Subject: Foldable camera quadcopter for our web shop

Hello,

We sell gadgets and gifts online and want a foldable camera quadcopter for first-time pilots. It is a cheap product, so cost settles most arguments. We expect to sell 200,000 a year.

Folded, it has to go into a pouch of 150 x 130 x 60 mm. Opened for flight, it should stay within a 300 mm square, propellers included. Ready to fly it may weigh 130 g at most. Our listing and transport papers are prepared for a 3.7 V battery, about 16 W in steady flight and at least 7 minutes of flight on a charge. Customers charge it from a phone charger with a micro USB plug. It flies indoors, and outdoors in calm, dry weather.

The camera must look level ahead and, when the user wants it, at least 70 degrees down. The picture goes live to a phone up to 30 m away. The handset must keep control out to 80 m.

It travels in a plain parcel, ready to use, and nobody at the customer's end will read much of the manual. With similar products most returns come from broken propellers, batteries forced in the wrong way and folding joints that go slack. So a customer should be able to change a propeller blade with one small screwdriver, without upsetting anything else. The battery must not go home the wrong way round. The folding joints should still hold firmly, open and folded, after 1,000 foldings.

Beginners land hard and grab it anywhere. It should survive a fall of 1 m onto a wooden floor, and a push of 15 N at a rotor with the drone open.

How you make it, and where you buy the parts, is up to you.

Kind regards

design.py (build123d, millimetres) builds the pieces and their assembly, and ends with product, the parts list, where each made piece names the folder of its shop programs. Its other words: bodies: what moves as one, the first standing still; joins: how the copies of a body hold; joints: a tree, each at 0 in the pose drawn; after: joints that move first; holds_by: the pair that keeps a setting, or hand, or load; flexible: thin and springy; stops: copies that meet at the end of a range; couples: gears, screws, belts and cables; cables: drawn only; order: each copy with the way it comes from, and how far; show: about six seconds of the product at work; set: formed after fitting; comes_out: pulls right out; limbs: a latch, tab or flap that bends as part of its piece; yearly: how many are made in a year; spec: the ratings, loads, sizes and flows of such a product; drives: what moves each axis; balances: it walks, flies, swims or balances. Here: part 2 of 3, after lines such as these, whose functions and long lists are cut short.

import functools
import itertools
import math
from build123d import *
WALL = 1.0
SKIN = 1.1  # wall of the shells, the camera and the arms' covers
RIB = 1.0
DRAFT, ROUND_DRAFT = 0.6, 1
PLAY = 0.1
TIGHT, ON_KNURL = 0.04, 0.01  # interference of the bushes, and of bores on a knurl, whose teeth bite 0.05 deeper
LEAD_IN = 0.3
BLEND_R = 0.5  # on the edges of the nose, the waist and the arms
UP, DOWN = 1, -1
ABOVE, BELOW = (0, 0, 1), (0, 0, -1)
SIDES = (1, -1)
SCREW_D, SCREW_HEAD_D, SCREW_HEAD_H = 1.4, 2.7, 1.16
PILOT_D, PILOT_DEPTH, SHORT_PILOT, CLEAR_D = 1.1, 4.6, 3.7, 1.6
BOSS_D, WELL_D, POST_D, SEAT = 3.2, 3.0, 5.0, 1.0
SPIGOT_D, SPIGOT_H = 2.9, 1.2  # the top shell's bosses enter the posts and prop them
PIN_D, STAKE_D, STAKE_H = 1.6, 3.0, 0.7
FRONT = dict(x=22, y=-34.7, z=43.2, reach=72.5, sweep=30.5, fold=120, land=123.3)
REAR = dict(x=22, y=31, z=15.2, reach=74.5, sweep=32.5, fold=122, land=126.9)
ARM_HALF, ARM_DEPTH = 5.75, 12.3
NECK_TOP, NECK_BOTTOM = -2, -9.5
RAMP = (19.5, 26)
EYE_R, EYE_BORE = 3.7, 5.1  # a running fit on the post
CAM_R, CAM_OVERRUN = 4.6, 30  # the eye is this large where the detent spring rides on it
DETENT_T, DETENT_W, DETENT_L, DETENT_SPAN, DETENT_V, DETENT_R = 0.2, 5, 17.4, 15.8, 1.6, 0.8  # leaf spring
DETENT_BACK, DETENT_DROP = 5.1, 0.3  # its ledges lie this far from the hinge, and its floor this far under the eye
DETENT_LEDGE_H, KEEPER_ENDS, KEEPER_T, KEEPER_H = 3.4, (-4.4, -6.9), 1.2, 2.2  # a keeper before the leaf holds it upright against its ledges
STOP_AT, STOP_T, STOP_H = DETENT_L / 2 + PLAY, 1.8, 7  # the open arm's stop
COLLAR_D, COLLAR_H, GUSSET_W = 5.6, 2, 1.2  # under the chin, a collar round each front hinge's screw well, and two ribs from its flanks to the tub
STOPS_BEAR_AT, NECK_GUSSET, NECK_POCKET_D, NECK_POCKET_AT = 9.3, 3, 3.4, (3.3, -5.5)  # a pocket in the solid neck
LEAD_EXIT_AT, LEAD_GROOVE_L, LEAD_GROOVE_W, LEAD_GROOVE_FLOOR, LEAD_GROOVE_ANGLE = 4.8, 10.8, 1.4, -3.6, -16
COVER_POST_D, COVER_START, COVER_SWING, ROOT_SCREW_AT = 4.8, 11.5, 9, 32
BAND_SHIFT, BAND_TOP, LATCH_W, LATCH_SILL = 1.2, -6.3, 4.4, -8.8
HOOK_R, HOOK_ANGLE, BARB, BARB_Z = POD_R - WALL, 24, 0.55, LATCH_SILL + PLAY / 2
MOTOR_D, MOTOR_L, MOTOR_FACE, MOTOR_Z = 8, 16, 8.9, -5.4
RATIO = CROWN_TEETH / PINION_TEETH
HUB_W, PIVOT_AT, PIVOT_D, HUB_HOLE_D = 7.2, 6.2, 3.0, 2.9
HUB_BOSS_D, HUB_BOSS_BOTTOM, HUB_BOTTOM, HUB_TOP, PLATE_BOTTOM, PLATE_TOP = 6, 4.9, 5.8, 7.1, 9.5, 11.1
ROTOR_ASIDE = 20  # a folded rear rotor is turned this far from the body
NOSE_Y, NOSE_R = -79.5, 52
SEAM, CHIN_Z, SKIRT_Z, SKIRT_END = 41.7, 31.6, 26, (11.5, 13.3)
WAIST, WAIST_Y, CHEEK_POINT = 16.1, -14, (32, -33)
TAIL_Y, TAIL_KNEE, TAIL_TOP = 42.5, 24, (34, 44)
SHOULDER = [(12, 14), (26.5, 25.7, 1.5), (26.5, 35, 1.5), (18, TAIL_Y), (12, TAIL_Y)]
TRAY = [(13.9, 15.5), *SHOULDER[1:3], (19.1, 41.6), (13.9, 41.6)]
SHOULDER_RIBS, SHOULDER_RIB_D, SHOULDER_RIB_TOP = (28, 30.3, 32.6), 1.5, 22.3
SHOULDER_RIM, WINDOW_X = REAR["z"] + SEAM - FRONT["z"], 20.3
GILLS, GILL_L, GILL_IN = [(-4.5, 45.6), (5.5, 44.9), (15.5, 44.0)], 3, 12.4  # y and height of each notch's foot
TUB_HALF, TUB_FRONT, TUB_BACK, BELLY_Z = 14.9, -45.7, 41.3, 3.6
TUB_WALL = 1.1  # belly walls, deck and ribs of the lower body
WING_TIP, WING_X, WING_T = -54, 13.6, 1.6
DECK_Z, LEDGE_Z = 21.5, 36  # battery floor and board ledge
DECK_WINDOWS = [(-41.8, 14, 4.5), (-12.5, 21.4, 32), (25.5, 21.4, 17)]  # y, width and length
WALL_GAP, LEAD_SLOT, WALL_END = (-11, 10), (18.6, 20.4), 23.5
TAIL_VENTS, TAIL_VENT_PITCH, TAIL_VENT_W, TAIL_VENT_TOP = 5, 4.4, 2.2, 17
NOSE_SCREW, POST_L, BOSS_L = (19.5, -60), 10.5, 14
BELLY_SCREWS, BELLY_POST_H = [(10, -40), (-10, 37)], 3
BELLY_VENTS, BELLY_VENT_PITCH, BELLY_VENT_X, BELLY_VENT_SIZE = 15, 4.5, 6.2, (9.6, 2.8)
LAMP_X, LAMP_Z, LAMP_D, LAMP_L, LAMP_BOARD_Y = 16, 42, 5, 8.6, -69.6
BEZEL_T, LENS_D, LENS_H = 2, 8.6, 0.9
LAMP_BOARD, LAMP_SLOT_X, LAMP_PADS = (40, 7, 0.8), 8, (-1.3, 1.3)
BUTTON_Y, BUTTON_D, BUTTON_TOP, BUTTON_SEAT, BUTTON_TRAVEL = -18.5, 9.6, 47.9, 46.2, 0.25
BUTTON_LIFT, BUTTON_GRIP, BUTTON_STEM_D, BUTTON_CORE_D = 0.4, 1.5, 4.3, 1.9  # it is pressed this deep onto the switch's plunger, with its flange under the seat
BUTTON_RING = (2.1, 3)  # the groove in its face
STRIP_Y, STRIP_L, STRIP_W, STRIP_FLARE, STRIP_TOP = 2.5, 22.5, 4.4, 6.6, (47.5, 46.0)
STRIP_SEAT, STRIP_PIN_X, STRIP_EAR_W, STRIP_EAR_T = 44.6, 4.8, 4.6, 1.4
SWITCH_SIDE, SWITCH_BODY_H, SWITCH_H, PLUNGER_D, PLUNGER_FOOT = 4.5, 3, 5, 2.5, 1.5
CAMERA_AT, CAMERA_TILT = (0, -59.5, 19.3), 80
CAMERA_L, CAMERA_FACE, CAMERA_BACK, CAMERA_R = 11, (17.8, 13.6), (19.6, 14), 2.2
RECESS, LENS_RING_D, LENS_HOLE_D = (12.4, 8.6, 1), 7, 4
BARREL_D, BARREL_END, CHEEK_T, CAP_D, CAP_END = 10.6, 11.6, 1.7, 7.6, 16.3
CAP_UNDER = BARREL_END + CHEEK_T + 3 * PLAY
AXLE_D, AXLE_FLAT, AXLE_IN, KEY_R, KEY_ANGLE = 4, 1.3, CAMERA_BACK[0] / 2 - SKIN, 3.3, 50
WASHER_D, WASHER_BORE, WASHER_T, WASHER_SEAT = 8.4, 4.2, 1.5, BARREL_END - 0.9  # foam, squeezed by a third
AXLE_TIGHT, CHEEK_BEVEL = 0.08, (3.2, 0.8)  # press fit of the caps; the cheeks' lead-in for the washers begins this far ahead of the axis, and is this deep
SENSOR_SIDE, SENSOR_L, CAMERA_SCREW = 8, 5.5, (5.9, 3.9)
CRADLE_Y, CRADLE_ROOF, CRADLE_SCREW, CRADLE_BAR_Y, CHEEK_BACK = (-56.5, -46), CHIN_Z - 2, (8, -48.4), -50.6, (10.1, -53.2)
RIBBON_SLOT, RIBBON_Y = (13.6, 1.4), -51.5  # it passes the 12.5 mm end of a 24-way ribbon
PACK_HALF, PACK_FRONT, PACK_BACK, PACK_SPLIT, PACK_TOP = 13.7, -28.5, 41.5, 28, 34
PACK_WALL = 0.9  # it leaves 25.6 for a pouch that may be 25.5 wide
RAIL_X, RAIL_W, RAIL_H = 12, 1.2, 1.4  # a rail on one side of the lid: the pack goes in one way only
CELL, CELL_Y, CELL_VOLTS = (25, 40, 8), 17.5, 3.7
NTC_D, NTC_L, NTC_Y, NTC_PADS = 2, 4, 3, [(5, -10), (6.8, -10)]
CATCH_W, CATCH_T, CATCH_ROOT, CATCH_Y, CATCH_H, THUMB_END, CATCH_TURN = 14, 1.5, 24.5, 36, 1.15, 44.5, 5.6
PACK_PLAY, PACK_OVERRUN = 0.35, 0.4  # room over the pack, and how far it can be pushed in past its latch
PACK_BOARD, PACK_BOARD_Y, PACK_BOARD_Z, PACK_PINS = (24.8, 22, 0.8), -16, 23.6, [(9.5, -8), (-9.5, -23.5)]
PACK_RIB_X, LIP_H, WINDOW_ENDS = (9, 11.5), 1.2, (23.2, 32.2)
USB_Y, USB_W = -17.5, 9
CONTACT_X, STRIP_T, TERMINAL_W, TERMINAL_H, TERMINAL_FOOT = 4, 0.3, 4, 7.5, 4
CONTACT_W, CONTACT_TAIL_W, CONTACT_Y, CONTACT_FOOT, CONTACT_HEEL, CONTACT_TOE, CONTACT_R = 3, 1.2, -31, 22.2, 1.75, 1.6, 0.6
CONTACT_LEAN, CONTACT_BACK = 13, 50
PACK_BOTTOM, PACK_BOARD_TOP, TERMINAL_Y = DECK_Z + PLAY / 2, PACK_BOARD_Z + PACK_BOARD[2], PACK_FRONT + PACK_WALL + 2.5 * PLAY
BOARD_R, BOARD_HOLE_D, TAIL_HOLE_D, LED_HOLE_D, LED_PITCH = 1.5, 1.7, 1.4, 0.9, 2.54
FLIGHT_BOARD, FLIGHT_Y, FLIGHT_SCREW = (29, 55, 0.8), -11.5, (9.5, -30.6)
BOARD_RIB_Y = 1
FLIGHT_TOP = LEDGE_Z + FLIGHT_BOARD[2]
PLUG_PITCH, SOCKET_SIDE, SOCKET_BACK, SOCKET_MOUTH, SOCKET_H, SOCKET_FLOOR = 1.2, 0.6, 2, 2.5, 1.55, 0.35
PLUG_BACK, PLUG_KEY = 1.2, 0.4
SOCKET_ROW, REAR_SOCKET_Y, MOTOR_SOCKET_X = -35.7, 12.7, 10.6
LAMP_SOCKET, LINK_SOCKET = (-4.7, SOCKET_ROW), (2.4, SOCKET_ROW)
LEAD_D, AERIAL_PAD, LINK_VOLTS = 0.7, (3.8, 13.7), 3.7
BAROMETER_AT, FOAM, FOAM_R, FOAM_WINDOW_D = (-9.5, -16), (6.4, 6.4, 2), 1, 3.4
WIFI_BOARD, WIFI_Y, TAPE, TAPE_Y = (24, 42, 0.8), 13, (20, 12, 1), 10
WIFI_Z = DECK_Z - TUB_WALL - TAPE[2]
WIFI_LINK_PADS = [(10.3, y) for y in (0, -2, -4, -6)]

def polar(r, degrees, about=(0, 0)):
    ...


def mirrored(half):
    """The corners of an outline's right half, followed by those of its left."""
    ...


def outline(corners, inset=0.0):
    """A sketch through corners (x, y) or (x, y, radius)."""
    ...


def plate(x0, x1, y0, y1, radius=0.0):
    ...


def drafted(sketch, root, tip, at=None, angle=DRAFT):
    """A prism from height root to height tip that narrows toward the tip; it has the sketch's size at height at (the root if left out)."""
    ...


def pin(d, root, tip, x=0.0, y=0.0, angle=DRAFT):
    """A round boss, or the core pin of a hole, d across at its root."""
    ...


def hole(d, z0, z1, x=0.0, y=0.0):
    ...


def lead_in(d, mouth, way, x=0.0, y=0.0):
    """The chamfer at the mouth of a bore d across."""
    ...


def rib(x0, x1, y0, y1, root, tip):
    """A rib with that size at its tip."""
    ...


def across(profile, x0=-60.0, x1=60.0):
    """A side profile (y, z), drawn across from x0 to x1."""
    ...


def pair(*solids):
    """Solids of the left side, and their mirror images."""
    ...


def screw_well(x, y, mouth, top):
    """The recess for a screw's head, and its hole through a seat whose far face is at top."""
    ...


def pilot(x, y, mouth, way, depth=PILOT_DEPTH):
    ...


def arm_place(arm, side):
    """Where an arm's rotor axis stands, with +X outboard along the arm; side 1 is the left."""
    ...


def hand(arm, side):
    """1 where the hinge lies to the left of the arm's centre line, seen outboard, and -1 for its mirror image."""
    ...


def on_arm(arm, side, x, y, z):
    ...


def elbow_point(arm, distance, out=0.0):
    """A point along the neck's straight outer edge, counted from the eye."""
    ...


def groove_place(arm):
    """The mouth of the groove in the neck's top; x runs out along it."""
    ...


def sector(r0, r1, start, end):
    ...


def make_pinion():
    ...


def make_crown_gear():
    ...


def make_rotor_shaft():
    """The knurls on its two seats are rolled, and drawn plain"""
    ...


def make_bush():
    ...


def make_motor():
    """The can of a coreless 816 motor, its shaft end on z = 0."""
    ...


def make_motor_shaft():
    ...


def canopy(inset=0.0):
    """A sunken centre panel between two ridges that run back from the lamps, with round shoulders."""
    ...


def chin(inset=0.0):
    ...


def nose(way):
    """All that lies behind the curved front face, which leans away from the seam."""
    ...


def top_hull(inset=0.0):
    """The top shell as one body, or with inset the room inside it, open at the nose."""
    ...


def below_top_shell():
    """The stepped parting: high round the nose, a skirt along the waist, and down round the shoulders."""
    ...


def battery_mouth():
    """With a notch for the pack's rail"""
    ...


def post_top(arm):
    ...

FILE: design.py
def shell_screws():
    """x, y and the height at which post and boss meet, for the six screws that join the shells."""
    return [(side * x, y, z) for x, y, z in [*((a["x"], a["y"], post_top(a)) for a in (FRONT, REAR)), (*NOSE_SCREW, post_top(FRONT))] for side in SIDES]


def spigot(x, y, z, play=0.0):
    """The end of a boss of the top shell, or with play its socket in the post"""
    return pin(SPIGOT_D + play, z, z - SPIGOT_H, x, y)


def strip_plan(grow=0.0):
    end, waist, flare = STRIP_L / 2, STRIP_W / 2, STRIP_FLARE / 2
    return outline(mirrored([(1.2, -end), (flare, 2 - end), (waist, 4.5 - end), (waist, end - 4.5), (flare, end - 2), (1.2, end)]), -grow)


def hinge_rib(arm, outward, toward_open, root, tip):
    """A rib by the left hinge, between limits that count from the hinge: outward, and along y toward the open arm's stop."""
    return rib(*(arm["x"] + u for u in outward), *(arm["y"] + math.copysign(1, arm["y"]) * v for v in toward_open), root, tip)


def detent_floor(arm):
    return arm["z"] + NECK_BOTTOM - DETENT_DROP


def stake_heads():
    """What the hot tool makes of the pins that hold the light strip"""
    under = STRIP_SEAT - STRIP_EAR_T
    return pair(hole(STAKE_D, under, under - STAKE_H, STRIP_PIN_X, STRIP_Y))


def strip_pins(length):
    return pair(hole(PIN_D, STRIP_SEAT, STRIP_SEAT - length, STRIP_PIN_X, STRIP_Y))


@functools.cache
def make_top_shell():
    sky = 52
    inside = [pin(BOSS_D + 0.3, z + BOSS_L, z, x, y) for x, y, z in shell_screws()]
    # hinges: a rib across each boss keeps the eye down, a web ties it to the wall, and a blade keeps the detent spring down
    for arm in (FRONT, REAR):
        z = post_top(arm)
        inside += pair(hinge_rib(arm, (-SKIN / 2, SKIN / 2), (-EYE_R, EYE_R), z + BOSS_L, z), hinge_rib(arm, (0, CAM_R), (-SKIN / 2, SKIN / 2), z + BOSS_L, z + 0.6),
                       hinge_rib(arm, (-DETENT_BACK - 1.1, -CAM_R - 0.2), (-1.8 - SKIN, -1.8), z + BOSS_L, detent_floor(arm) + DETENT_W + 2 * PLAY))
    # square face for the battery's latch
    inside.append(rib(-CATCH_W / 2, CATCH_W / 2, CATCH_Y + 0.05, TAIL_Y, PACK_TOP + 4, PACK_TOP))
    # ribs that keep the lamp board and the flight board down, seats for button and light strip
    inside += pair(rib(LAMP_SLOT_X - RIB / 2, LAMP_SLOT_X + RIB / 2, NOSE_Y + BEZEL_T + 1.5, LAMP_BOARD_Y + 2, sky, LAMP_Z + LAMP_BOARD[1] / 2 + 0.05),
                   rib(LAMP_SLOT_X - RIB / 2, LAMP_SLOT_X + RIB / 2, NOSE_Y + BEZEL_T + 0.85, NOSE_Y + BEZEL_T + 2.5, sky, SEAM + 1),
                   rib(FLIGHT_BOARD[0] / 2 - 0.7, WAIST, BOARD_RIB_Y, BOARD_RIB_Y + RIB, sky, FLIGHT_TOP + 0.05), pin(BOSS_D, sky, STRIP_SEAT, STRIP_PIN_X, STRIP_Y))
    inside.append(pin(BUTTON_D + 2.4, sky, BUTTON_SEAT, 0, BUTTON_Y))
    with BuildPart() as part:
        add(top_hull())
        add(pair(*(pin(SHOULDER_RIB_D, SHOULDER_RIM, SHOULDER_RIB_TOP, SHOULDER[1][0] - 0.45, y) for y in SHOULDER_RIBS)))
        add(nose(UP), mode=Mode.INTERSECT)
        fillet(part.faces().sort_by(Axis.Y)[0].edges(), BLEND_R)
        fillet([e for e in part.edges() if abs(abs(e.center().X) - WAIST) < LEAD_IN and e.center().Y > WAIST_Y and e.bounding_box().min.Z > LEDGE_Z and e.length > GILL_L], BLEND_R)
        add(top_hull(SKIN).fuse(below_top_shell()).cut(*inside), mode=Mode.SUBTRACT)
        add(battery_mouth(), mode=Mode.SUBTRACT)
        add([*strip_pins(STRIP_EAR_T), *stake_heads(), *(spigot(*place) for place in shell_screws())])
        add([pilot(x, y, z - SPIGOT_H, UP) for x, y, z in shell_screws()], mode=Mode.SUBTRACT)
        add(hole(BUTTON_D + 0.5, BUTTON_SEAT, sky, 0, BUTTON_Y), mode=Mode.SUBTRACT)
        with BuildSketch(Plane.XY.offset(sky)):
            with Locations((0, STRIP_Y)):
                add(strip_plan(PLAY))
        extrude(amount=STRIP_SEAT - STRIP_EAR_T - sky, mode=Mode.SUBTRACT)
    return part.part


@functools.cache
def chin_hull(inset=0.0):
    plan = outline(mirrored([(CHEEK_POINT[0], -90), CHEEK_POINT, (WAIST, WAIST_Y)]), inset)
    return chin(inset) & drafted(plan, SEAM + inset / 2, CHIN_Z + inset, at=SEAM)


def tub_plan(inset=0.0, back=TUB_BACK):
    return plate(inset - TUB_HALF, TUB_HALF - inset, TUB_FRONT + inset, back - inset, max(1.5 - inset, 0.6))


def belly_plan(inset=0.0):
    return tub_plan(TUB_WALL + (LEDGE_Z - BELLY_Z) * math.tan(math.radians(DRAFT)) + inset)


def tray(inset=0.0):
    """The left rear hinge's floor and its wall."""
    return drafted(outline(TRAY, inset), SHOULDER_RIM + inset, BELLY_Z + inset, at=SHOULDER_RIM)


def arm_slots():
    """The openings in which the left arms swing."""
    front, rear = (a["z"] + NECK_BOTTOM - 0.3 for a in (FRONT, REAR))
    edge = [on_arm(FRONT, 1, x - FRONT["reach"], -ARM_HALF - 0.3, 0)[:2] for x in (6, 30)]
    folded = FRONT["x"] + folded_point(FRONT, RAMP[0] - FRONT["reach"], ARM_HALF).X - PLAY
    front_slot = outline([*edge, (edge[1][0], -18), (folded, -18), (folded, -26), (edge[0][0], -30)])
    rear_slot = outline([(WINDOW_X, 15), (32, 15), (32, 48), (TUB_HALF + 0.4, 48), (TUB_HALF + 0.4, 24), (WINDOW_X - 2, 24), (WINDOW_X, 21.3)])
    return [drafted(front_slot, SEAM + 1, front, at=front), drafted(rear_slot, SHOULDER_RIM + 1, rear, at=rear)]


def folded_point(arm, x, y):
    """Where a point of the left arm lies, from its hinge, when the arm has landed on the body."""
    return (Vector(on_arm(arm, 1, x, y, 0)[:2]) - Vector(arm["x"], arm["y"])).rotate(Axis.Z, hand(arm, 1) * arm["land"])


def hinge_seat(arm):
    """Thrust ring on a pad, the detent spring's ledges, keeper and end walls, and the stop for the open left arm"""
    eye, wall, leaf = arm["z"] + NECK_BOTTOM, TUB_HALF - 0.5 - arm["x"], DETENT_T + PLAY / 2 - DETENT_BACK
    floor, top = eye - 1.4, eye + DETENT_LEDGE_H
    open_face = on_arm(arm, 1, *elbow_point(arm, STOPS_BEAR_AT), 0)[0] - arm["x"] - 0.05
    seat = [hole(2 * EYE_R - 0.4, floor, eye - PLAY, arm["x"], arm["y"]), pin(POST_D + 4 * PLAY, eye - PLAY, eye + LEAD_IN, arm["x"], arm["y"], angle=35),
            hinge_rib(arm, (wall, CAM_R + 1), (-STOP_AT - 0.5, CAM_R + 1), floor, detent_floor(arm)), hinge_rib(arm, (wall - 0.5, open_face), (STOP_AT, STOP_AT + STOP_T), floor, eye + STOP_H),
            hinge_rib(arm, (wall, 2 - DETENT_BACK), (-STOP_AT - STOP_T, -STOP_AT), floor, top + 2 * PLAY), hinge_rib(arm, (leaf, leaf + KEEPER_T), KEEPER_ENDS, floor, eye + KEEPER_H)]
    seat += [hinge_rib(arm, (wall, -DETENT_BACK - 0.02), (side * DETENT_SPAN / 2, side * (STOP_AT + 0.5)), floor, top) for side in SIDES]
    return seat


def detent_path():
    middle = DETENT_T / 2
    return [(-DETENT_L / 2, middle), (-DETENT_V, middle), (0, middle + DETENT_V), (DETENT_V, middle), (DETENT_L / 2, middle)]


def make_detent_spring():
    """A leaf with a square V, drawn as it is made. A notch pushes its nose back 0.4, and the cam 0.95, with 6 N; it holds 35 mN m"""
    return bent_strip(detent_path(), DETENT_W, DETENT_R, DETENT_T)


def shell_wells():
    return [cut for x, y, z in shell_screws() for cut in screw_well(x, y, z - POST_L - COLLAR_H, z - SPIGOT_H)]


def cradle_pilots():
    return pair(pilot(*CRADLE_SCREW, CHIN_Z, UP, SHORT_PILOT))


def board_room():
    return rib(-TUB_HALF, TUB_HALF, FLIGHT_Y - FLIGHT_BOARD[1] / 2 - 1, WAIST_Y + 1, SEAM + 1, LEDGE_Z)


def wall_gaps():
    """Where the top shell's skirt and shoulders cover the battery tunnel, its walls are left low; a slot in each keeps a rear motor's leads off the battery"""
    spans = ((*WALL_GAP, SKIRT_Z + 1), (*LEAD_SLOT, DECK_Z), (WALL_END, TUB_BACK + 3, DECK_Z))
    return [across([(y0 - 0.3, LEDGE_Z + 1), (y0, low), (y1, low), (y1 + 0.3, LEDGE_Z + 1)], -WAIST, WAIST) for y0, y1, low in spans]


def under_lips():
    """The room under the two lips that keep the battery's nose down"""
    x = FLIGHT_SCREW[0]
    return pair(rib(x - 1, x + 1, PACK_FRONT - PACK_OVERRUN + 0.04, PACK_FRONT + 3, DECK_Z - TUB_WALL - 0.5, PACK_TOP + PACK_PLAY))


@functools.cache
def make_lower_body():
    floor = CHIN_Z + SKIN
    lamp_bottom = LAMP_Z - LAMP_BOARD[1] / 2
    # posts, and the ribs that hold bezel and lamp board
    inside = [pin(POST_D + 0.05, z - POST_L, z, x, y) for x, y, z in shell_screws()]
    inside += pair(*hinge_seat(FRONT), *hinge_seat(REAR), pin(BOSS_D, CHIN_Z, CHIN_Z + 4.6, *CRADLE_SCREW))
    inside += pair(rib(LAMP_SLOT_X - TUB_WALL / 2, LAMP_SLOT_X + TUB_WALL / 2, NOSE_Y + BEZEL_T + 0.85, LAMP_BOARD_Y + 3, CHIN_Z, SEAM + 1))
    with BuildPart() as part:
        add(chin_hull())
        add(nose(DOWN), mode=Mode.INTERSECT)
        fillet(part.faces().sort_by(Axis.Y)[0].edges().filter_by_position(Axis.Z, CHIN_Z, SEAM - PLAY), BLEND_R)
        add(pair(tray()))
        add(chin_hull(SKIN).fuse(*pair(tray(SKIN), *arm_slots())).cut(*inside), mode=Mode.SUBTRACT)
        add(rib(-12, 12, LAMP_BOARD_Y - PLAY, LAMP_BOARD_Y + LAMP_BOARD[2] + PLAY, LAMP_Z + 4, lamp_bottom), mode=Mode.SUBTRACT)
        # tub: battery tunnel above the deck, belly below it
        add(drafted(tub_plan(), LEDGE_Z, BELLY_Z))
        add(drafted(plate(-TUB_HALF, TUB_HALF, TUB_FRONT + 1.5, WAIST_Y - 0.7), floor - 0.5, LEDGE_Z, at=LEDGE_Z))
        for end, top in ((WALL_END + 0.3, LEDGE_Z), (TUB_BACK - 0.3, DECK_Z)):
            add(pair(rib(TUB_HALF - 0.7, TUB_HALF - (LEDGE_Z - top) / 100, TRAY[0][1] + 1.6, end, BELLY_Z + 0.5, top)))
        # collars and their ribs under the front hinges
        root, tip, flank = floor - 0.5, CHIN_Z - COLLAR_H, COLLAR_D / 2 - PLAY
        add(pair(pin(COLLAR_D, root, tip, FRONT["x"], FRONT["y"]), *(hinge_rib(FRONT, (TUB_HALF - WALL / 2 - FRONT["x"], 0), (side * flank, side * (flank - GUSSET_W)), root, tip) for side in SIDES)))
        # wings beside the camera
        wing = across([(TUB_FRONT + 2.2, BELLY_Z), (TUB_FRONT + 0.3, BELLY_Z), (WING_TIP, floor - 0.5), (TUB_FRONT + 2.2, floor - 0.5)], 0, WAIST)
        add(pair(wing & drafted(plate(WING_X, WING_X + WING_T, WING_TIP - 5, TUB_FRONT + 5), LEDGE_Z, BELLY_Z)))
        add(drafted(plate(WALL - TUB_HALF, TUB_HALF - WALL, TUB_FRONT + TUB_WALL, TUB_BACK + 4, 0.6), SEAM, DECK_Z, at=LEDGE_Z), mode=Mode.SUBTRACT)
        add(board_room(), mode=Mode.SUBTRACT)
        add(rib(-RIBBON_SLOT[0] / 2, RIBBON_SLOT[0] / 2, TUB_FRONT - 0.5, TUB_FRONT + 3, LEDGE_Z + 1, floor), mode=Mode.SUBTRACT)
        add(drafted(belly_plan(), BELLY_Z, DECK_Z - TUB_WALL), mode=Mode.SUBTRACT)
        add(wall_gaps(), mode=Mode.SUBTRACT)
        # the deck runs on as a sill under the battery's tail
        add(rib(-CATCH_W / 2, CATCH_W / 2, TUB_BACK - WALL, TRAY[-1][1], DECK_Z, DECK_Z - TUB_WALL))
        # outlets in the tail for the air that cools the WiFi board
        with GridLocations(TAIL_VENT_PITCH, 0, TAIL_VENTS, 1):
            add(rib(-TAIL_VENT_W / 2, TAIL_VENT_W / 2, TUB_BACK - 3, TUB_BACK + 1, BELLY_Z - 1, TAIL_VENT_TOP), mode=Mode.SUBTRACT)
        with BuildSketch(Plane.XY.offset(DECK_Z)):
            for y, width, length in DECK_WINDOWS:
                with Locations((0, y)):
                    RectangleRounded(width, length, 1.5)
        extrude(amount=-TUB_WALL, mode=Mode.SUBTRACT)
        with BuildSketch(Plane.XY.offset(CHIN_Z)):
            with Locations((0, RIBBON_Y)):
                SlotOverall(*RIBBON_SLOT)
        extrude(amount=SKIN + PLAY, mode=Mode.SUBTRACT)
        # bosses of the flight board, whose ribs stop the battery; rests for the contact springs; bosses of the belly cover
        x, y = FLIGHT_SCREW
        add(pair(pin(BOSS_D + 0.2, DECK_Z, LEDGE_Z, x, y), rib(x - TUB_WALL / 2, x + TUB_WALL / 2, y, PACK_FRONT + 2, DECK_Z, LEDGE_Z - 0.2)))
        add(under_lips(), mode=Mode.SUBTRACT)
        add(pair(rib(CONTACT_X - TUB_WALL / 2, CONTACT_X + TUB_WALL / 2, CONTACT_Y - 2.2, CONTACT_Y - STRIP_T / 2 - 0.02, DECK_Z, CONTACT_FOOT + 2)))
        add(pair(pilot(x, y, LEDGE_Z, DOWN, SHORT_PILOT)), mode=Mode.SUBTRACT)
        for x, y in BELLY_SCREWS:
            add(pin(BOSS_D + 0.2, DECK_Z - TUB_WALL, BELLY_Z + BELLY_POST_H, x, y))
            add(pilot(x, y, BELLY_Z + BELLY_POST_H, UP), mode=Mode.SUBTRACT)
        add([cut for x, y, z in shell_screws() for cut in (spigot(x, y, z, PLAY), lead_in(SPIGOT_D + PLAY, z, DOWN, x, y))], mode=Mode.SUBTRACT)
        add([*shell_wells(), *cradle_pilots()], mode=Mode.SUBTRACT)
    return part.part


def make_belly_cover():
    """A vented lid under the WiFi board"""
    with BuildPart() as part:
        extrude(Plane.XY.offset(BELLY_Z) * belly_plan(PLAY), amount=WALL)
        for x, y in BELLY_SCREWS:
            add(pin(COVER_POST_D + PLAY, BELLY_Z + WALL, BELLY_Z + BELLY_POST_H, x, y))
            add(screw_well(x, y, BELLY_Z, BELLY_Z + BELLY_POST_H), mode=Mode.SUBTRACT)
        add(rib(-RIB / 2, RIB / 2, TUB_FRONT + 8, TUB_BACK - 8, BELLY_Z + WALL, BELLY_Z + 2.6))
        with BuildSketch(Plane.XY.offset(BELLY_Z)):
            with Locations((0, (TUB_FRONT + TUB_BACK) / 2)):
                with GridLocations(2 * BELLY_VENT_X, BELLY_VENT_PITCH, 2, BELLY_VENTS):
                    SlotOverall(*BELLY_VENT_SIZE)
        extrude(amount=WALL, mode=Mode.SUBTRACT)
    return part.part


def make_bezel():
    """It fills the open nose, whose taper keeps it in."""
    lean = math.degrees(math.asin(LAMP_X / NOSE_R))
    ball = (LENS_D**2 / 4 + LENS_H**2) / (2 * LENS_H)
    front, rear = (hole(2 * (NOSE_R - back), 30, 55, 0, NOSE_Y + NOSE_R) for back in (0.1, 0.1 + BEZEL_T))
    with BuildPart() as part:
        add(front - rear)
        add(canopy(SKIN + PLAY), mode=Mode.INTERSECT)
        add(chin(SKIN + PLAY).fuse(Solid.make_box(60, 30, 10, Plane((-30, -90, SEAM + 1)))), mode=Mode.INTERSECT)
        add(Solid.make_box(60, 20, 30, Plane((-30, -90, 28))), mode=Mode.INTERSECT)
        for side in SIDES:
            eye = Plane(origin=(*polar(NOSE_R - 0.35, side * lean - 90, (0, NOSE_Y + NOSE_R)), LAMP_Z), z_dir=(*polar(1, side * lean - 90), 0))
            add(eye * (Pos(0, 0, LENS_H - ball) * Solid.make_sphere(ball) & hole(LENS_D + 1, 0, 2)))
            add(Solid.make_cylinder(LAMP_D / 2 + PLAY, 12, Plane(origin=(side * LAMP_X, LAMP_BOARD_Y, LAMP_Z), z_dir=(0, -1, 0))), mode=Mode.SUBTRACT)
    return part.part


def make_light_strip():
    front, rear = STRIP_TOP
    end = STRIP_L / 2
    with BuildPart() as part:
        with BuildSketch(Plane.XY.offset(STRIP_SEAT)):
            add(strip_plan())
            SlotCenterToCenter(2 * STRIP_PIN_X, STRIP_EAR_W)
            with GridLocations(2 * STRIP_PIN_X, 0, 2, 1):
                Circle((PIN_D + PLAY) / 2, mode=Mode.SUBTRACT)
        extrude(amount=-STRIP_EAR_T)
        add(drafted(strip_plan(), STRIP_SEAT, front + 1, angle=1))
        add(across([(-end, front), (0, (front + rear) / 2 + 0.1), (end, rear), (end, 52), (-end, 52)]), mode=Mode.SUBTRACT)
        # hollow from below
        add(rib(-0.8, 0.8, 1.6 - end, end - 1.6, STRIP_SEAT - STRIP_EAR_T, front) & across([(-end, 40), (end, 40), (end, rear - STRIP_EAR_T), (-end, front - STRIP_EAR_T)]), mode=Mode.SUBTRACT)
    return part.part


def make_button():
    r, stem, foot, flange = BUTTON_D / 2, BUTTON_STEM_D / 2, FLIGHT_TOP + SWITCH_H - BUTTON_GRIP, BUTTON_SEAT - BUTTON_LIFT
    inner, outer = BUTTON_RING
    with BuildPart() as part:
        with BuildSketch(Plane.XZ):
            add(outline([(0, foot), (stem, foot), (stem + 0.1, BUTTON_TOP - 1.1), (r - WALL, BUTTON_TOP - 1.1), (r - WALL + 0.05, flange - WALL), (r + 1, flange - WALL),
                         (r + 1, flange), (r, flange), (r - 0.05, BUTTON_TOP, 0.4), (outer, BUTTON_TOP), (outer - 0.2, BUTTON_TOP - 0.2),
                         (inner + 0.2, BUTTON_TOP - 0.2), (inner, BUTTON_TOP), (0, BUTTON_TOP)]))
        revolve(axis=Axis.Z)
        add([hole(PLUNGER_D - TIGHT, foot, foot + BUTTON_GRIP), lead_in(PLUNGER_D - TIGHT, foot, UP), pin(BUTTON_CORE_D, foot, BUTTON_TOP - SKIN)], mode=Mode.SUBTRACT)
    return part.part


# ---------------------------------------------------------------- camera, about its tilt axis


def sideways(side):
    """A plane whose z runs out along the tilt axis, and whose y is up."""
    return Plane(origin=(0, 0, 0), x_dir=(0, side, 0), z_dir=(side, 0, 0))


def camera_hull(inset=0.0):
    with BuildPart() as hull:
        for depth in (0, CAMERA_L - (RECESS[2] + inset if inset else 0)):
            width, height = (a + (b - a) * depth / CAMERA_L - 2 * inset for a, b in zip(CAMERA_BACK, CAMERA_FACE))
            with BuildSketch(Plane.XZ.offset(depth)):
                RectangleRounded(width, height, CAMERA_R - inset)
        loft(ruled=True)
    return hull.part


def axle_section(d):
    with BuildSketch() as section:
        Circle(d / 2)
        with Locations((0, -AXLE_FLAT + (AXLE_D - d) / 2)):
            Rectangle(d, d, align=(Align.CENTER, Align.MAX), mode=Mode.SUBTRACT)
    return section.sketch


def barrel_cores(side):
    """The keyed hole for a pivot cap, and the seat of the friction washer."""
    keyed = Solid.extrude(Pos(0, 0, AXLE_IN - 0.3) * axle_section(AXLE_D - AXLE_TIGHT).face(), (0, 0, BARREL_END - AXLE_IN))
    return [sideways(side) * s for s in (keyed, hole(WASHER_D + 2 * PLAY, WASHER_SEAT, BARREL_END))]


def camera_screws():
    return [(side * CAMERA_SCREW[0], side * CAMERA_SCREW[1]) for side in SIDES]


def camera_wells():
    return [Plane.XZ * cut for x, z in camera_screws() for cut in screw_well(x, z, -CAMERA_BACK[1] / 2, 0)]


def make_camera_front():
    wall = CAMERA_L - RECESS[2] - SKIN
    with BuildPart() as part:
        add(camera_hull())
        chamfer(part.faces().sort_by(Axis.Y)[0].edges(), 0.35)
        add(camera_hull(SKIN).cut(*(Plane.XZ * pin(BOSS_D + 0.2, wall, 0, x, z).fuse(rib(x - RIB / 2, x + RIB / 2, z, 2 * z, wall, 0)) for x, z in camera_screws())), mode=Mode.SUBTRACT)
        for side in SIDES:
            add(sideways(side) * hole(BARREL_D, AXLE_IN, BARREL_END))
            add(barrel_cores(side), mode=Mode.SUBTRACT)
        with BuildSketch(Plane.XZ.offset(CAMERA_L)):
            RectangleRounded(*RECESS[:2], 0.9)
        extrude(amount=-RECESS[2], mode=Mode.SUBTRACT)
        add(Plane.XZ * pin(LENS_RING_D, wall + SKIN, CAMERA_L - 0.3, angle=10))
        add(Plane.XZ * pin(LENS_RING_D - 1.4, CAMERA_L - 0.3, wall + SKIN - 0.1, angle=40), mode=Mode.SUBTRACT)
        add(Plane.XZ * hole(LENS_HOLE_D, wall, CAMERA_L), mode=Mode.SUBTRACT)
        # ring that centres the lens barrel, and pilots for the back's screws
        add(Plane.XZ * (hole(LENS_RING_D + 2 * SKIN, wall, wall - 2) - hole(LENS_RING_D + 0.06, wall, wall - 2)))
        for x, z in camera_screws():
            add(Plane.XZ * pilot(x, z, 0, UP, SHORT_PILOT), mode=Mode.SUBTRACT)
    return part.part


def camera_back_hull(inset=0.0):
    r = CAMERA_BACK[1] / 2 - inset
    with BuildSketch() as section:
        RectangleRounded(CAMERA_BACK[0] - 2 * inset, 2 * r, CAMERA_R - inset)
    return Plane.XZ * drafted(section.sketch, 0, -r, angle=2) & sideways(1) * hole(2 * r - 0.5, -20, 20).rotate(Axis.Z, 180)


def barrel_notch(side):
    return sideways(side) * hole(BARREL_D + 2 * PLAY, AXLE_IN - 0.4, BARREL_END)


def make_camera_back():
    """Rounded about the tilt axis, with a slot for the ribbon"""
    with BuildPart() as part:
        add(camera_back_hull())
        add(camera_back_hull(SKIN).cut(*(Plane.XZ * pin(POST_D, -CAMERA_BACK[1] / 2, 0, x, z) for x, z in camera_screws())), mode=Mode.SUBTRACT)
        for side in SIDES:
            add(barrel_notch(side), mode=Mode.SUBTRACT)
        add(camera_wells(), mode=Mode.SUBTRACT)
        with BuildSketch(Plane.XZ):
            SlotOverall(*RIBBON_SLOT)
        extrude(amount=-CAMERA_BACK[1], mode=Mode.SUBTRACT)
    return part.part


def make_camera_module():
    """Lens barrel on a square sensor holder; the barrel's shoulder lies on z = 0."""
    with BuildPart() as part:
        add(hole(LENS_RING_D, 0, -SENSOR_L / 2))
        add(hole(LENS_HOLE_D - 0.2, 0, 0.7))
        fillet(part.faces().sort_by(Axis.Z)[-1].edges(), 0.4)
        with Locations((0, 0, -SENSOR_L / 2)):
            Box(SENSOR_SIDE, SENSOR_SIDE, SENSOR_L / 2, align=(Align.CENTER, Align.CENTER, Align.MAX))
    return part.part

def make_pivot_cap():
    """Its z runs out along the tilt axis. Its flatted end is pressed into the head up to the shoulder; the key under the cap stops the tilt."""
    under = CAP_UNDER
    with BuildPart() as part:
        add(pin(CAP_D, under, CAP_END, angle=2))
        chamfer(part.faces().sort_by(Axis.Z)[-1].edges(), 0.4)
        add(hole(AXLE_D, WASHER_SEAT, under))
        extrude(Plane.XY.offset(WASHER_SEAT) * axle_section(AXLE_D), amount=AXLE_IN - WASHER_SEAT)
        chamfer(part.faces().sort_by(Axis.Z)[0].edges(), LEAD_IN)
        extrude(Plane.XY.offset(under) * sector(0, KEY_R, 90 - KEY_ANGLE / 2, 90 + KEY_ANGLE / 2), amount=BARREL_END + 2 * PLAY - under)
    return part.part


def make_friction_washer():
    with BuildPart() as part:
        with BuildSketch():
            Circle(WASHER_D / 2)
            Circle(WASHER_BORE / 2, mode=Mode.SUBTRACT)
        extrude(amount=WASHER_T)
    return part.part


def cheek_profile():
    _, y, z = CAMERA_AT
    r = BARREL_D / 2
    with BuildSketch() as profile:
        add(outline([(y, z - r), (y + r - 1.5, z - r + 1.2), (CRADLE_Y[1] - 0.2, z + r, 2), (CRADLE_Y[1], CHIN_Z), (CRADLE_Y[0], CHIN_Z), (y, z + r - 0.1)]))
        with Locations((y, z)):
            Circle(r + 0.2)
    return profile.sketch


def cheek_hole(side):
    """Bearing of a pivot cap, with the arc in which its key runs."""
    start = 90 - KEY_ANGLE / 2 - (CAMERA_TILT if side < 0 else 0)
    with BuildSketch() as section:
        Circle(AXLE_D / 2 + PLAY)
        add(sector(0, KEY_R + 0.2, start, start + KEY_ANGLE + CAMERA_TILT))
    return Pos(CAMERA_AT) * (sideways(side) * Solid.extrude(Pos(0, 0, BARREL_END - 0.5) * section.sketch.face(), (0, 0, CHEEK_T + 1.5)))


def make_cradle():
    inner, (_, y, z) = BARREL_END + PLAY, CAMERA_AT
    (back_x, back_y), (start, depth) = CHEEK_BACK, CHEEK_BEVEL
    # behind the barrels the cheeks thicken inward; a bar joins them behind the ribbon
    room = outline(mirrored([(inner + depth, y - BARREL_D / 2 - LEAD_IN), (inner, y - start), (inner, back_y - 0.8), (back_x, back_y + 0.8), (back_x, -40)]))
    with BuildPart() as part:
        extrude(Plane.YZ * cheek_profile(), amount=20, both=True)
        add(drafted(plate(-inner - CHEEK_T, inner + CHEEK_T, -70, -40), CHIN_Z, 10, at=z), mode=Mode.INTERSECT)
        add(drafted(room, 10, CRADLE_ROOF, at=z), mode=Mode.SUBTRACT)
        add([cheek_hole(side) for side in SIDES], mode=Mode.SUBTRACT)
        add(drafted(plate(1 - back_x, back_x - 1, -70, CRADLE_BAR_Y, 2.5), CRADLE_ROOF - PLAY, CHIN_Z + PLAY), mode=Mode.SUBTRACT)
        add(pair(*screw_well(*CRADLE_SCREW, CRADLE_ROOF, CHIN_Z)), mode=Mode.SUBTRACT)
    return part.part


# ---------------------------------------------------------------- battery


def pack_plan(inset=0.0):
    return plate(inset - PACK_HALF, PACK_HALF - inset, PACK_FRONT + inset, PACK_BACK - inset, 1.5 - inset)


def pack_windows(end):
    """Notches in the rim of tray or lid, as far as end, through which the contact springs reach."""
    return pair(rib(CONTACT_X - CONTACT_W / 2 - 0.5, CONTACT_X + CONTACT_W / 2 + 0.5, PACK_FRONT - 1, PACK_FRONT + PACK_WALL + 0.12, PACK_SPLIT, end))


def usb_notch():
    """For a USB micro-B plug; the battery is pulled out to be charged."""
    return rib(PACK_HALF - PACK_WALL - 0.12, PACK_HALF + 1, USB_Y - USB_W / 2, USB_Y + USB_W / 2, PACK_SPLIT, PACK_BOARD_TOP - 0.4)


def make_battery_tray():
    floor, inner = PACK_BOTTOM + PACK_WALL, PACK_HALF - PACK_WALL
    with BuildPart() as part:
        add(drafted(pack_plan(), PACK_SPLIT, PACK_BOTTOM))
        add(drafted(pack_plan(PACK_WALL), PACK_SPLIT, floor), mode=Mode.SUBTRACT)
        add([*pack_windows(WINDOW_ENDS[0]), usb_notch()], mode=Mode.SUBTRACT)
        # the partition and two tongues at the tail stand above the rim and locate the lid
        partition = CELL_Y - CELL[1] / 2 - 0.5
        for side in SIDES:
            add(rib(side * PACK_RIB_X[0], side * (inner - 0.15), partition - PACK_WALL, partition, floor, PACK_SPLIT + LIP_H))
            add(rib(side * PACK_RIB_X[0], side * (inner + 0.3), partition - PACK_WALL, partition, floor, PACK_SPLIT - 0.3))
            add(rib(side * PACK_RIB_X[0], side * PACK_RIB_X[1], PACK_BACK - 2 * PACK_WALL - 0.1, PACK_BACK - PACK_WALL - 0.1, floor, PACK_SPLIT + LIP_H))
            add(rib(side * PACK_RIB_X[0], side * PACK_RIB_X[1], PACK_BACK - PACK_WALL - 0.5, PACK_BACK - PACK_WALL + 0.3, floor, PACK_SPLIT - 0.3))
        # a tab closes the tail under the latch and stops it short of the cell; a finger pinches the ledge while the thumb presses the latch
        add(rib(-CATCH_W / 2 - 0.8, CATCH_W / 2 + 0.8, PACK_BACK - PACK_WALL, PACK_BACK - 0.04, PACK_SPLIT, PACK_TOP - CATCH_T - 1.9))
        add(rib(-CATCH_W / 2, CATCH_W / 2, PACK_BACK - PACK_WALL / 2, THUMB_END, PACK_SPLIT, PACK_SPLIT - SKIN))
        for x, y in PACK_PINS:
            add(pin(BOSS_D, floor, PACK_BOARD_Z, x, y))
            add(hole(PIN_D, PACK_BOARD_Z, PACK_BOARD_TOP + 0.6, x, y))
            add(pin(PIN_D, floor, PACK_BOARD_Z, -x, y))
    return part.part


def catch_slot():
    """The gap round the latch's tongue."""
    half = CATCH_W / 2
    return rib(-half - 1, half + 1, CATCH_ROOT, PACK_BACK + 1, PACK_SPLIT - 0.5, PACK_TOP + 0.01) - rib(-half, half, CATCH_ROOT - 1, PACK_BACK + 2, PACK_TOP + 1, PACK_TOP - CATCH_T)


def make_battery_lid():
    roof, half = PACK_TOP - PACK_WALL, CATCH_W / 2
    with BuildPart() as part:
        add(drafted(pack_plan(), PACK_SPLIT, PACK_TOP))
        add(drafted(pack_plan(PACK_WALL), PACK_SPLIT, roof), mode=Mode.SUBTRACT)
        add(pack_windows(WINDOW_ENDS[1]), mode=Mode.SUBTRACT)
        add(rib(RAIL_X - RAIL_W / 2, RAIL_X + RAIL_W / 2, PACK_FRONT + 0.5, PACK_BACK - 0.5, PACK_TOP, PACK_TOP + RAIL_H))
        # latch: a tongue rooted in a bar across the lid, with a barb that has a 23 degree lead-in and catches 0.8 deep, and a thumb pad that frees it at 4.7 N
        pad, under, bar = CATCH_Y + 4, PACK_TOP - CATCH_T, PACK_HALF - PACK_WALL / 2
        add(across([(CATCH_ROOT - 6, roof), (CATCH_ROOT - 4, under), (CATCH_ROOT, under), (CATCH_ROOT, roof)], -bar, bar))
        add(catch_slot(), mode=Mode.SUBTRACT)
        add(across([(CATCH_ROOT - 1, under), (THUMB_END, under), (THUMB_END, PACK_TOP + 1.2), (pad + 0.4, PACK_TOP + 1.2), (pad, PACK_TOP), (CATCH_Y, PACK_TOP),
                    (CATCH_Y, PACK_TOP + CATCH_H), (CATCH_Y - 0.4, PACK_TOP + CATCH_H), (CATCH_Y - 3.1, PACK_TOP), (CATCH_ROOT - 1, PACK_TOP)], -half, half))
        # ribs that back the terminals
        add(pair(rib(CONTACT_X - RIB / 2, CONTACT_X + RIB / 2, TERMINAL_Y + STRIP_T + 0.05, TERMINAL_Y + 3, roof, PACK_SPLIT + 1)))
    return part.part


def make_cell():
    with BuildPart() as part:
        Box(*CELL, align=(Align.CENTER, Align.CENTER, Align.MIN))
        fillet(part.edges().filter_by(Axis.Y), 2.5)
    return part.part


def make_thermistor():
    """An epoxy bead on two leads, taped on the cell."""
    with BuildPart() as part:
        Cylinder(NTC_D / 2, NTC_L)
        fillet(part.edges().filter_by(GeomType.CIRCLE), NTC_D / 4)
    return part.part


def bent_strip(path, width, radius, thickness=STRIP_T):
    """Strip about the centre line path (y, z), bent with that inner radius."""
    with BuildPart() as part:
        with BuildSketch(Plane.YZ):
            with BuildLine():
                FilletPolyline(*path, radius=radius + thickness / 2)
            trace(line_width=thickness)
        extrude(amount=width / 2, both=True)
    return part.part


def make_terminal():
    """Its origin lies under the foot, in the plane of the contact face."""
    middle = STRIP_T / 2
    return bent_strip([(TERMINAL_FOOT, middle), (middle, middle), (middle, TERMINAL_H)], TERMINAL_W, STRIP_T)


def contact_path():
    """Centre line of a contact spring: from its tail in the flight board down to a U, and up to the nose on the terminal."""
    mid_r, heel = CONTACT_R + STRIP_T / 2, CONTACT_Y + CONTACT_HEEL
    lean, back = math.radians(CONTACT_LEAN), math.radians(CONTACT_BACK - CONTACT_LEAN)
    setback = mid_r * math.tan(math.radians(CONTACT_BACK / 2))
    nose_y = TERMINAL_Y - STRIP_T / 2 - mid_r + mid_r * math.cos(lean) + setback * math.sin(lean)
    nose_z = CONTACT_FOOT + (nose_y - heel) / math.tan(lean)
    return [(CONTACT_Y, FLIGHT_TOP + 0.8), (CONTACT_Y, CONTACT_FOOT), (heel, CONTACT_FOOT), (nose_y, nose_z), (nose_y - CONTACT_TOE * math.sin(back), nose_z + CONTACT_TOE * math.cos(back))]


def make_contact_spring():
    """Drawn as it sits; it is bent 0.7 further, and presses with 1.2 N."""
    with BuildPart() as part:
        add(bent_strip(contact_path(), CONTACT_W, CONTACT_R))
        with Locations(*((side * (CONTACT_TAIL_W / 2 + 1), CONTACT_Y, LEDGE_Z) for side in SIDES)):
            Box(2, 2, 3, align=(Align.CENTER, Align.CENTER, Align.MIN), mode=Mode.SUBTRACT)
    return part.part


# ---------------------------------------------------------------- boards and bought parts


def flat_piece(size, holes, radius=BOARD_R):
    """A board or pad about its middle, with holes (x, y, d)."""
    with BuildPart() as part:
        with BuildSketch():
            RectangleRounded(size[0], size[1], radius)
            for x, y, d in holes:
                with Locations((x, y)):
                    Circle(d / 2, mode=Mode.SUBTRACT)
        extrude(amount=size[2])
    return part.part


def make_flight_board():
    holes = [(side * x, y - FLIGHT_Y, d) for x, y, d in ((*FLIGHT_SCREW, BOARD_HOLE_D), (CONTACT_X, CONTACT_Y, TAIL_HOLE_D)) for side in SIDES]
    return flat_piece(FLIGHT_BOARD, holes)


def make_wifi_board():
    return flat_piece(WIFI_BOARD, [])


def make_lamp_board():
    return flat_piece(LAMP_BOARD, [(side * LAMP_X + lead * LED_PITCH / 2, 0, LED_HOLE_D) for side in SIDES for lead in SIDES])


def make_battery_board():
    return flat_piece(PACK_BOARD, [(x, y - PACK_BOARD_Y, BOARD_HOLE_D) for x, y in PACK_PINS])


def make_foam_tape():
    return flat_piece(TAPE, [])


def plug_plan(ways, play=0.0):
    """Its shoulders key it: it goes in with the leads toward the socket's mouth only."""
    half = (ways + 0.5) * PLUG_PITCH / 2 + play
    shoulder = PLUG_BACK - SOCKET_MOUTH - play
    return outline(mirrored([(half - PLUG_KEY, -SOCKET_MOUTH), (half - PLUG_KEY, shoulder), (half, shoulder), (half, PLUG_BACK + play)]))


def make_socket(ways):
    """It grips the plug by friction; its contacts are left out"""
    half = (ways + 0.5) * PLUG_PITCH / 2 + SOCKET_SIDE
    with BuildPart() as part:
        extrude(plate(-half, half, -SOCKET_MOUTH, SOCKET_BACK), amount=SOCKET_H)
        extrude(Plane.XY.offset(SOCKET_FLOOR) * plug_plan(ways, -TIGHT / 4), amount=SOCKET_H, dir=ABOVE, mode=Mode.SUBTRACT)
    return part.part


def make_plug(ways):
    with BuildPart() as part:
        extrude(Plane.XY.offset(SOCKET_FLOOR) * plug_plan(ways), amount=SOCKET_H - SOCKET_FLOOR, dir=ABOVE)
    return part.part


def make_foam_collar():
    """Open-cell foam round the barometer."""
    return flat_piece(FOAM, [(0, 0, FOAM_WINDOW_D)], FOAM_R)


def make_foam_cap():
    """It keeps rotor wash and light off the barometer."""
    return flat_piece(FOAM, [], FOAM_R)


def make_headlight():
    with BuildPart() as part:
        add(hole(LAMP_D, 0, LAMP_L))
        fillet(part.faces().sort_by(Axis.Z)[-1].edges(), LAMP_D / 2 - 0.1)
        add(hole(LAMP_D + 0.8, 0, 1))
        with GridLocations(LED_PITCH, 0, 2, 1):
            Box(0.5, 0.5, 2.5, align=(Align.CENTER, Align.CENTER, Align.MAX))
    return part.part


def make_switch():
    with BuildPart() as part:
        Box(SWITCH_SIDE, SWITCH_SIDE, SWITCH_BODY_H, align=(Align.CENTER, Align.CENTER, Align.MIN))
        add(hole(PLUNGER_D + PLAY, SWITCH_BODY_H, PLUNGER_FOOT - BUTTON_TRAVEL), mode=Mode.SUBTRACT)
    return part.part


def make_switch_plunger():
    with BuildPart() as part:
        add(hole(PLUNGER_D, PLUNGER_FOOT, SWITCH_H))
    return part.part


def make_screw(length):
    with BuildPart() as part:
        with BuildSketch(Plane.XZ):
            r, head = SCREW_D / 2, SCREW_HEAD_D / 2
            add(outline([(0, -length), (0.15, -length), (r, 0.8 * SCREW_D - length), (r, 0), (head, 0), (head, 0.67), (0.95, SCREW_HEAD_H), (0, SCREW_HEAD_H)]))
        revolve(axis=Axis.Z)
        with BuildSketch(Plane.XY.offset(SCREW_HEAD_H)):
            Rectangle(1.5, 0.35)
            Rectangle(0.35, 1.5)
        extrude(amount=-0.6, mode=Mode.SUBTRACT)
    return part.part


# ---------------------------------------------------------------- places


def motor_socket(arm, side):
    """x, y and heading of a motor's socket; its mouth faces the board's nearer end."""
    return (side * MOTOR_SOCKET_X, SOCKET_ROW, 0) if arm is FRONT else (side * MOTOR_SOCKET_X, REAR_SOCKET_Y, 180)


def on_flight_board(x, y, turn=0):
    return Location((x, y, FLIGHT_TOP), (0, 0, turn))


# name, arm, side, way of rotation seen from above (1 is anticlockwise), and the heading at which the hub has stopped
CORNERS = [("front left", FRONT, 1, -1, 56), ("front right", FRONT, -1, 1, 117), ("rear left", REAR, 1, 1, 120), ("rear right", REAR, -1, -1, 58)]
ARMS = [arm_place(arm, side) for _, arm, side, _, _ in CORNERS]
HUBS = [Location(place.position, (0, 0, heading)) for place, (*_, heading) in zip(ARMS, CORNERS)]
MOTOR = Plane(origin=(-MOTOR_FACE, 0, MOTOR_Z), x_dir=(0, 0, -1), z_dir=(1, 0, 0)).location
SOCKETS = [on_flight_board(*motor_socket(arm, side)) for _, arm, side, _, _ in CORNERS]
PIVOTS = [Rot(0, 0, turn) * Pos(PIVOT_AT, 0, 0) for turn in (0, 180)]
FROM_BELOW, FROM_BEHIND, FACING_FRONT = Rot(180, 0, 0), Rot(-90, 0, 0), Rot(90, 0, 0)
CAMERA = Pos(CAMERA_AT)
MODULE_Y = CAMERA_AT[1] - CAMERA_L + RECESS[2] + SKIN
DETENTS = [Plane(origin=(side * (arm["x"] - DETENT_BACK), arm["y"], detent_floor(arm) + DETENT_W / 2), x_dir=(0, 0, 1), z_dir=(side, 0, 0)).location for _, arm, side, _, _ in CORNERS]
CELL_Z = PACK_BOTTOM + PACK_WALL
NTC_AT = (sum(x for x, _ in NTC_PADS) / 2, NTC_Y, CELL_Z + CELL[2] + NTC_D / 2)


def blade_places(way):
    return [hub * pivot for hub, corner in zip(HUBS, CORNERS) if corner[3] == way for pivot in PIVOTS]


def heading_of(place):
    return place.x_axis.direction


def folded_blades(k):
    """Joint values that lay a rotor's blades back along its arm."""
    turns = [(-heading_of(ARMS[k])).get_signed_angle(heading_of(HUBS[k] * pivot), Vector(0, 0, -1)) for pivot in PIVOTS]
    return {f"{CORNERS[k][0]} blade {n + 1}": round(max(-88, min(88, turn))) for n, turn in enumerate(turns)}


def cable(d, finish, points):
    """A cable through points (body, x, y, z), heading at each from the one before to the one after."""
    spots = [Vector(p[1:]) for p in points]
    legs = [(b - a).normalized() for a, b in zip(spots, spots[1:])]
    ways = [(a + b).normalized() for a, b in zip([legs[0], *legs], [*legs, legs[-1]])]
    return {"d": d, "finish": finish, "through": [[p[0], [round(v, 2) for v in spot], [round(v, 3) for v in way]] for p, spot, way in zip(points, spots, ways)]}


def into_plug(socket, ways, n):
    """The last two points of lead n, which runs straight into its plug."""
    return [tuple((on_flight_board(*socket) * Pos((n - (ways - 1) / 2) * PLUG_PITCH, -SOCKET_MOUTH - out, (SOCKET_FLOOR + SOCKET_H) / 2)).position) for out in (1.2, 0)]


def motor_lead(k, n):
    """Lead n of motor k: along the arm, through the grip in its neck, out beside the eye, round a slack loop, and into its plug."""
    name, arm, side, way, _ = CORNERS[k]
    apart, x, plug = (0.35, -0.35)[n], -arm["reach"], into_plug(motor_socket(arm, side), 2, n)
    plug_x = abs(plug[0][0])
    tail, lane = -MOTOR_FACE - MOTOR_L, math.copysign(1, apart)
    groove = [(groove_place(arm) * Pos(out, apart, z)).position for out, z in ((LEAD_GROOVE_L + 0.5, -4.4), (LEAD_GROOVE_L - 3, -3.1), (3, -3.1), (1, -3.1), (-0.8, -3.1))]
    in_arm = [(tail, 1.2 * lane, MOTOR_Z), (tail - 4, 1.5 * lane, MOTOR_Z), (x + ROOT_SCREW_AT, 3 * lane, MOTOR_Z), (x + 22, lane - 0.5, -5.8), (x + 14, apart - 1.4, -5.6), *groove]
    if arm is FRONT:
        inside = [(15.6, apart - 38.2, 41), (13, apart - 37, 43.6), (9 + apart, apart - 37.5, 45.4), (7.5 + apart, -41.5, 45), (plug_x - 1.2, -44, 42), (plug_x, -42.6, 38.6)]
    else:
        slot = sum(LEAD_SLOT) / 2 + apart
        inside = [(16.1, 33.6 - apart, 14), (16.8 + apart, 32.2, 18.5), (18.6 + apart, 29.5, 20.3), (19.8 + apart, 26.5, 18.4), (18.9 + apart, 23.4, 16.3),
                  (16.6, slot + 1.2, 18.2), (15.4, slot, 22.6), (14.4, slot, 26), (14.3, slot, 34), (13.9, slot + 1, 37.8), (plug_x + 1.4, slot + 1.2, 39.6), (plug_x, slot - 0.8, 38.4)]
    colour = (("white", "black") if way < 0 else ("red", "blue"))[n]
    return cable(LEAD_D, f"{colour} plastic", [*((f"{name} arm", *on_arm(arm, side, *p)) for p in in_arm), *(("frame", side * px, py, pz) for px, py, pz in inside), *in_frame(plug)])


def in_frame(points):
    return [("frame", *p) for p in points]


def link_lead(n, colour):
    """Lead n of the WiFi board's four: slack in the belly, up through the deck's window, and round the flight board's end into its plug."""
    plug, (x1, y1) = into_plug(LINK_SOCKET, 4, n), WIFI_LINK_PADS[n]
    x = plug[0][0]
    return cable(LEAD_D, f"{colour} plastic", in_frame([(x1, y1, WIFI_Z - WIFI_BOARD[2]), (x1, y1, 16.5), (x1, y1 - 2.5, 13.8), (x1 - 3 + x / 2, y1 - 10, 10), (x, -35, 12),
                                                      (x, -41, 19.5), (x, -41.3, 27), (x, -41.8, 35.3), *plug]))


def numbered(name, first, last):
    return [f"{name}-{n}" for n in range(first, last + 1)]


def put(copies, way=None, travel=30):
    return {"put": [copies] if isinstance(copies, str) else copies, **({"from": [round(v, 4) for v in way], "travel": travel} if way else {})}


def made(material, finish, *names):
    return {name: {"folder": name.lower().replace(" ", "_"), "material": material, "finish": finish} for name in names}


GREY, BLACK, BLUE = "#a2a2a2 plastic", "#38383a plastic", "#2cb4ee plastic"
MOTOR_NAME = "coreless brushed DC motor 816, 8 x 16 mm, 3.7 V 2 A, 60000 rpm, with knurled 1 mm shaft"
SWITCH_NAME = "tactile switch 4.5 x 4.5 x 5 mm, 12 V 50 mA, with return spring"
bodies, joins, joints, stops, couples, drives, arm_groups, rotor_groups = {"frame": ["Lower body-1"]}, [], [], [], [], [], [], []
for k, (name, arm, side, way, _) in enumerate(CORNERS):
    n, title, outboard = k + 1, name.capitalize(), heading_of(ARMS[k])
    shell, cover, motor, spindle, pinion, gear, shaft = f"{title} arm-1", f"{title} cover-1", f"Motor-{n}", f"Motor shaft-{n}", f"Pinion-{n}", f"Crown gear-{n}", f"Rotor shaft-{n}"
    carrier, detent, rotor_screw = f"Hub carrier-{n}", f"Detent spring-{n}", f"Short screw-{14 + n}"
    bushes, cover_screw_copies, hub_screws = numbered("Bush", 2 * n - 1, 2 * n), numbered("Long screw", 3 * n - 2, 3 * n), numbered("Short screw", 2 * n - 1, 2 * n)
    blades = numbered("Anticlockwise blade" if way > 0 else "Clockwise blade", 1 + k // 2 * 2, 2 + k // 2 * 2)
    bodies |= {f"{name} arm": [shell, cover, motor, *bushes, *cover_screw_copies], f"{name} rotor": [shaft, gear, carrier, f"Hub-{n}", f"Hub plate-{n}", *hub_screws, rotor_screw], f"{name} motor": [spindle, pinion]}
    joins += [*([bush, shell, "press"] for bush in bushes), [pinion, spindle, "press"], [gear, shaft, "press"], [carrier, shaft, "press"], [motor, shell, "press"]]
    # the rear arm folds first, with its blades laid back and clear of the body; the front leg then swings in behind it
    after = {**folded_blades(k), f"{name} rotor": hand(arm, side) * way * ROTOR_ASIDE} if arm is REAR else {**folded_blades(k + 2), f"{CORNERS[k + 2][0]} fold": REAR["fold"]}
    joints += [{"name": f"{name} fold", "type": "hinge", "on": "frame", "moves": f"{name} arm", "at": [side * arm["x"], arm["y"], arm["z"] + NECK_BOTTOM], "axis": [0, 0, hand(arm, side)],
                "range": [0, arm["land"]], "after": after, "holds_by": [detent, shell]},
               {"name": f"{name} rotor", "type": "hinge", "on": f"{name} arm", "moves": f"{name} rotor", "at": ARMS[k].position, "axis": [0, 0, way]},
               {"name": f"{name} motor", "type": "hinge", "on": f"{name} arm", "moves": f"{name} motor", "at": (ARMS[k] * MOTOR).position, "axis": outboard}]
    landing = [cover, "Top shell-1"] if arm is FRONT else [shell, "Lower body-1"]
    stops += [{"joint": f"{name} fold", "at": 0, "between": [shell, "Lower body-1"]}, {"joint": f"{name} fold", "at": arm["land"], "between": landing}]
    couples.append({"follows": f"{name} motor", "drive": f"{name} rotor", "ratio": -way * RATIO, "between": [pinion, gear]})
    # 0.58 mN m an ampere, 5.33 to 1, 85% through the mesh: rated at 1.4 A, peak at 2 A. Hover takes 2.2 mN m at 6800 rpm; the rated torque gives 8400 rpm and lifts 1.5 times the weight.
    drives.append({"joint": f"{name} rotor", "by": [motor, spindle], "rated": 0.0034, "peak": 0.005, "speed": 50000, "brake": False})
    for b, (blade, pivot) in enumerate(zip(blades, PIVOTS), 1):
        bodies[f"{name} blade {b}"] = [blade]
        joints.append({"name": f"{name} blade {b}", "type": "hinge", "on": f"{name} rotor", "moves": f"{name} blade {b}",
                       "at": (HUBS[k] * pivot * Pos(0, 0, HUB_TOP)).position, "axis": [0, 0, 1], "range": [-90, 90]})
        stops += [{"joint": f"{name} blade {b}", "at": end, "between": [blade, f"Hub-{n}"]} for end in (-90, 90)]
    swing = {"at": (ARMS[k] * Pos(BAND_SHIFT + HOOK_R, 0, -ARM_DEPTH)).position, "axis": ARMS[k].y_axis.direction, "angle": -COVER_SWING}
    arm_groups += [{"group": f"{name} motor", "steps": [put([motor, spindle]), put(pinion, outboard, 8)]},
                   {"group": f"{name} gear", "steps": [put(shaft), put(gear, ABOVE, 25)]},
                   # the carrier is pressed on while the pod is open, with the shaft's head on an anvil
                   {"group": f"{name} arm", "steps": [put(shell), put(bushes[0], ABOVE, 10), put(bushes[1], BELOW, 12), put(f"@{name} motor", BELOW, 20), put(f"@{name} gear", BELOW, 28),
                                                      put(carrier, ABOVE, 10), {**put(cover, BELOW, 12), "turn": swing}, put(cover_screw_copies, BELOW, 12)]}]
    rotor_groups += [{"group": f"{name} rotor", "steps": [put(f"Hub plate-{n}"), put(blades, BELOW, 10), put(f"Hub-{n}", BELOW, 10), put(hub_screws, BELOW, 10)]},
                     put(f"@{name} rotor", ABOVE, 15), put(rotor_screw, ABOVE, 12)]

CAMERA_PIECES = ["Camera front-1", "Camera back-1", "Camera module-1", *numbered("Pivot cap", 1, 2), *numbered("Friction washer", 1, 2), *numbered("Short screw", 13, 14)]
BATTERY_PIECES = ["Battery tray-1", "Battery lid-1", "Cell-1", "Thermistor-1", "Battery board-1", *numbered("Terminal", 1, 2)]
PLUG_COPIES, SOCKET_COPIES = [*numbered("Plug", 1, 4), "Lamp plug-1", "Link plug-1"], [*numbered("Socket", 1, 4), "Lamp socket-1", "Link socket-1"]
SPIN = {f"{name} rotor": 1800 for name, *_ in CORNERS}
BLADES_BACK = {joint: turn for k in range(4) for joint, turn in folded_blades(k).items()}
FOLDS = [{f"{name} fold": arm["fold"] for name, arm, *_ in CORNERS if arm is which} for which in (REAR, FRONT)]

if __name__ == "__main__":
    bush, motor, motor_shaft, pinion, crown_gear, rotor_shaft = make_bush(), make_motor(), make_motor_shaft(), make_pinion(), make_crown_gear(), make_rotor_shaft()
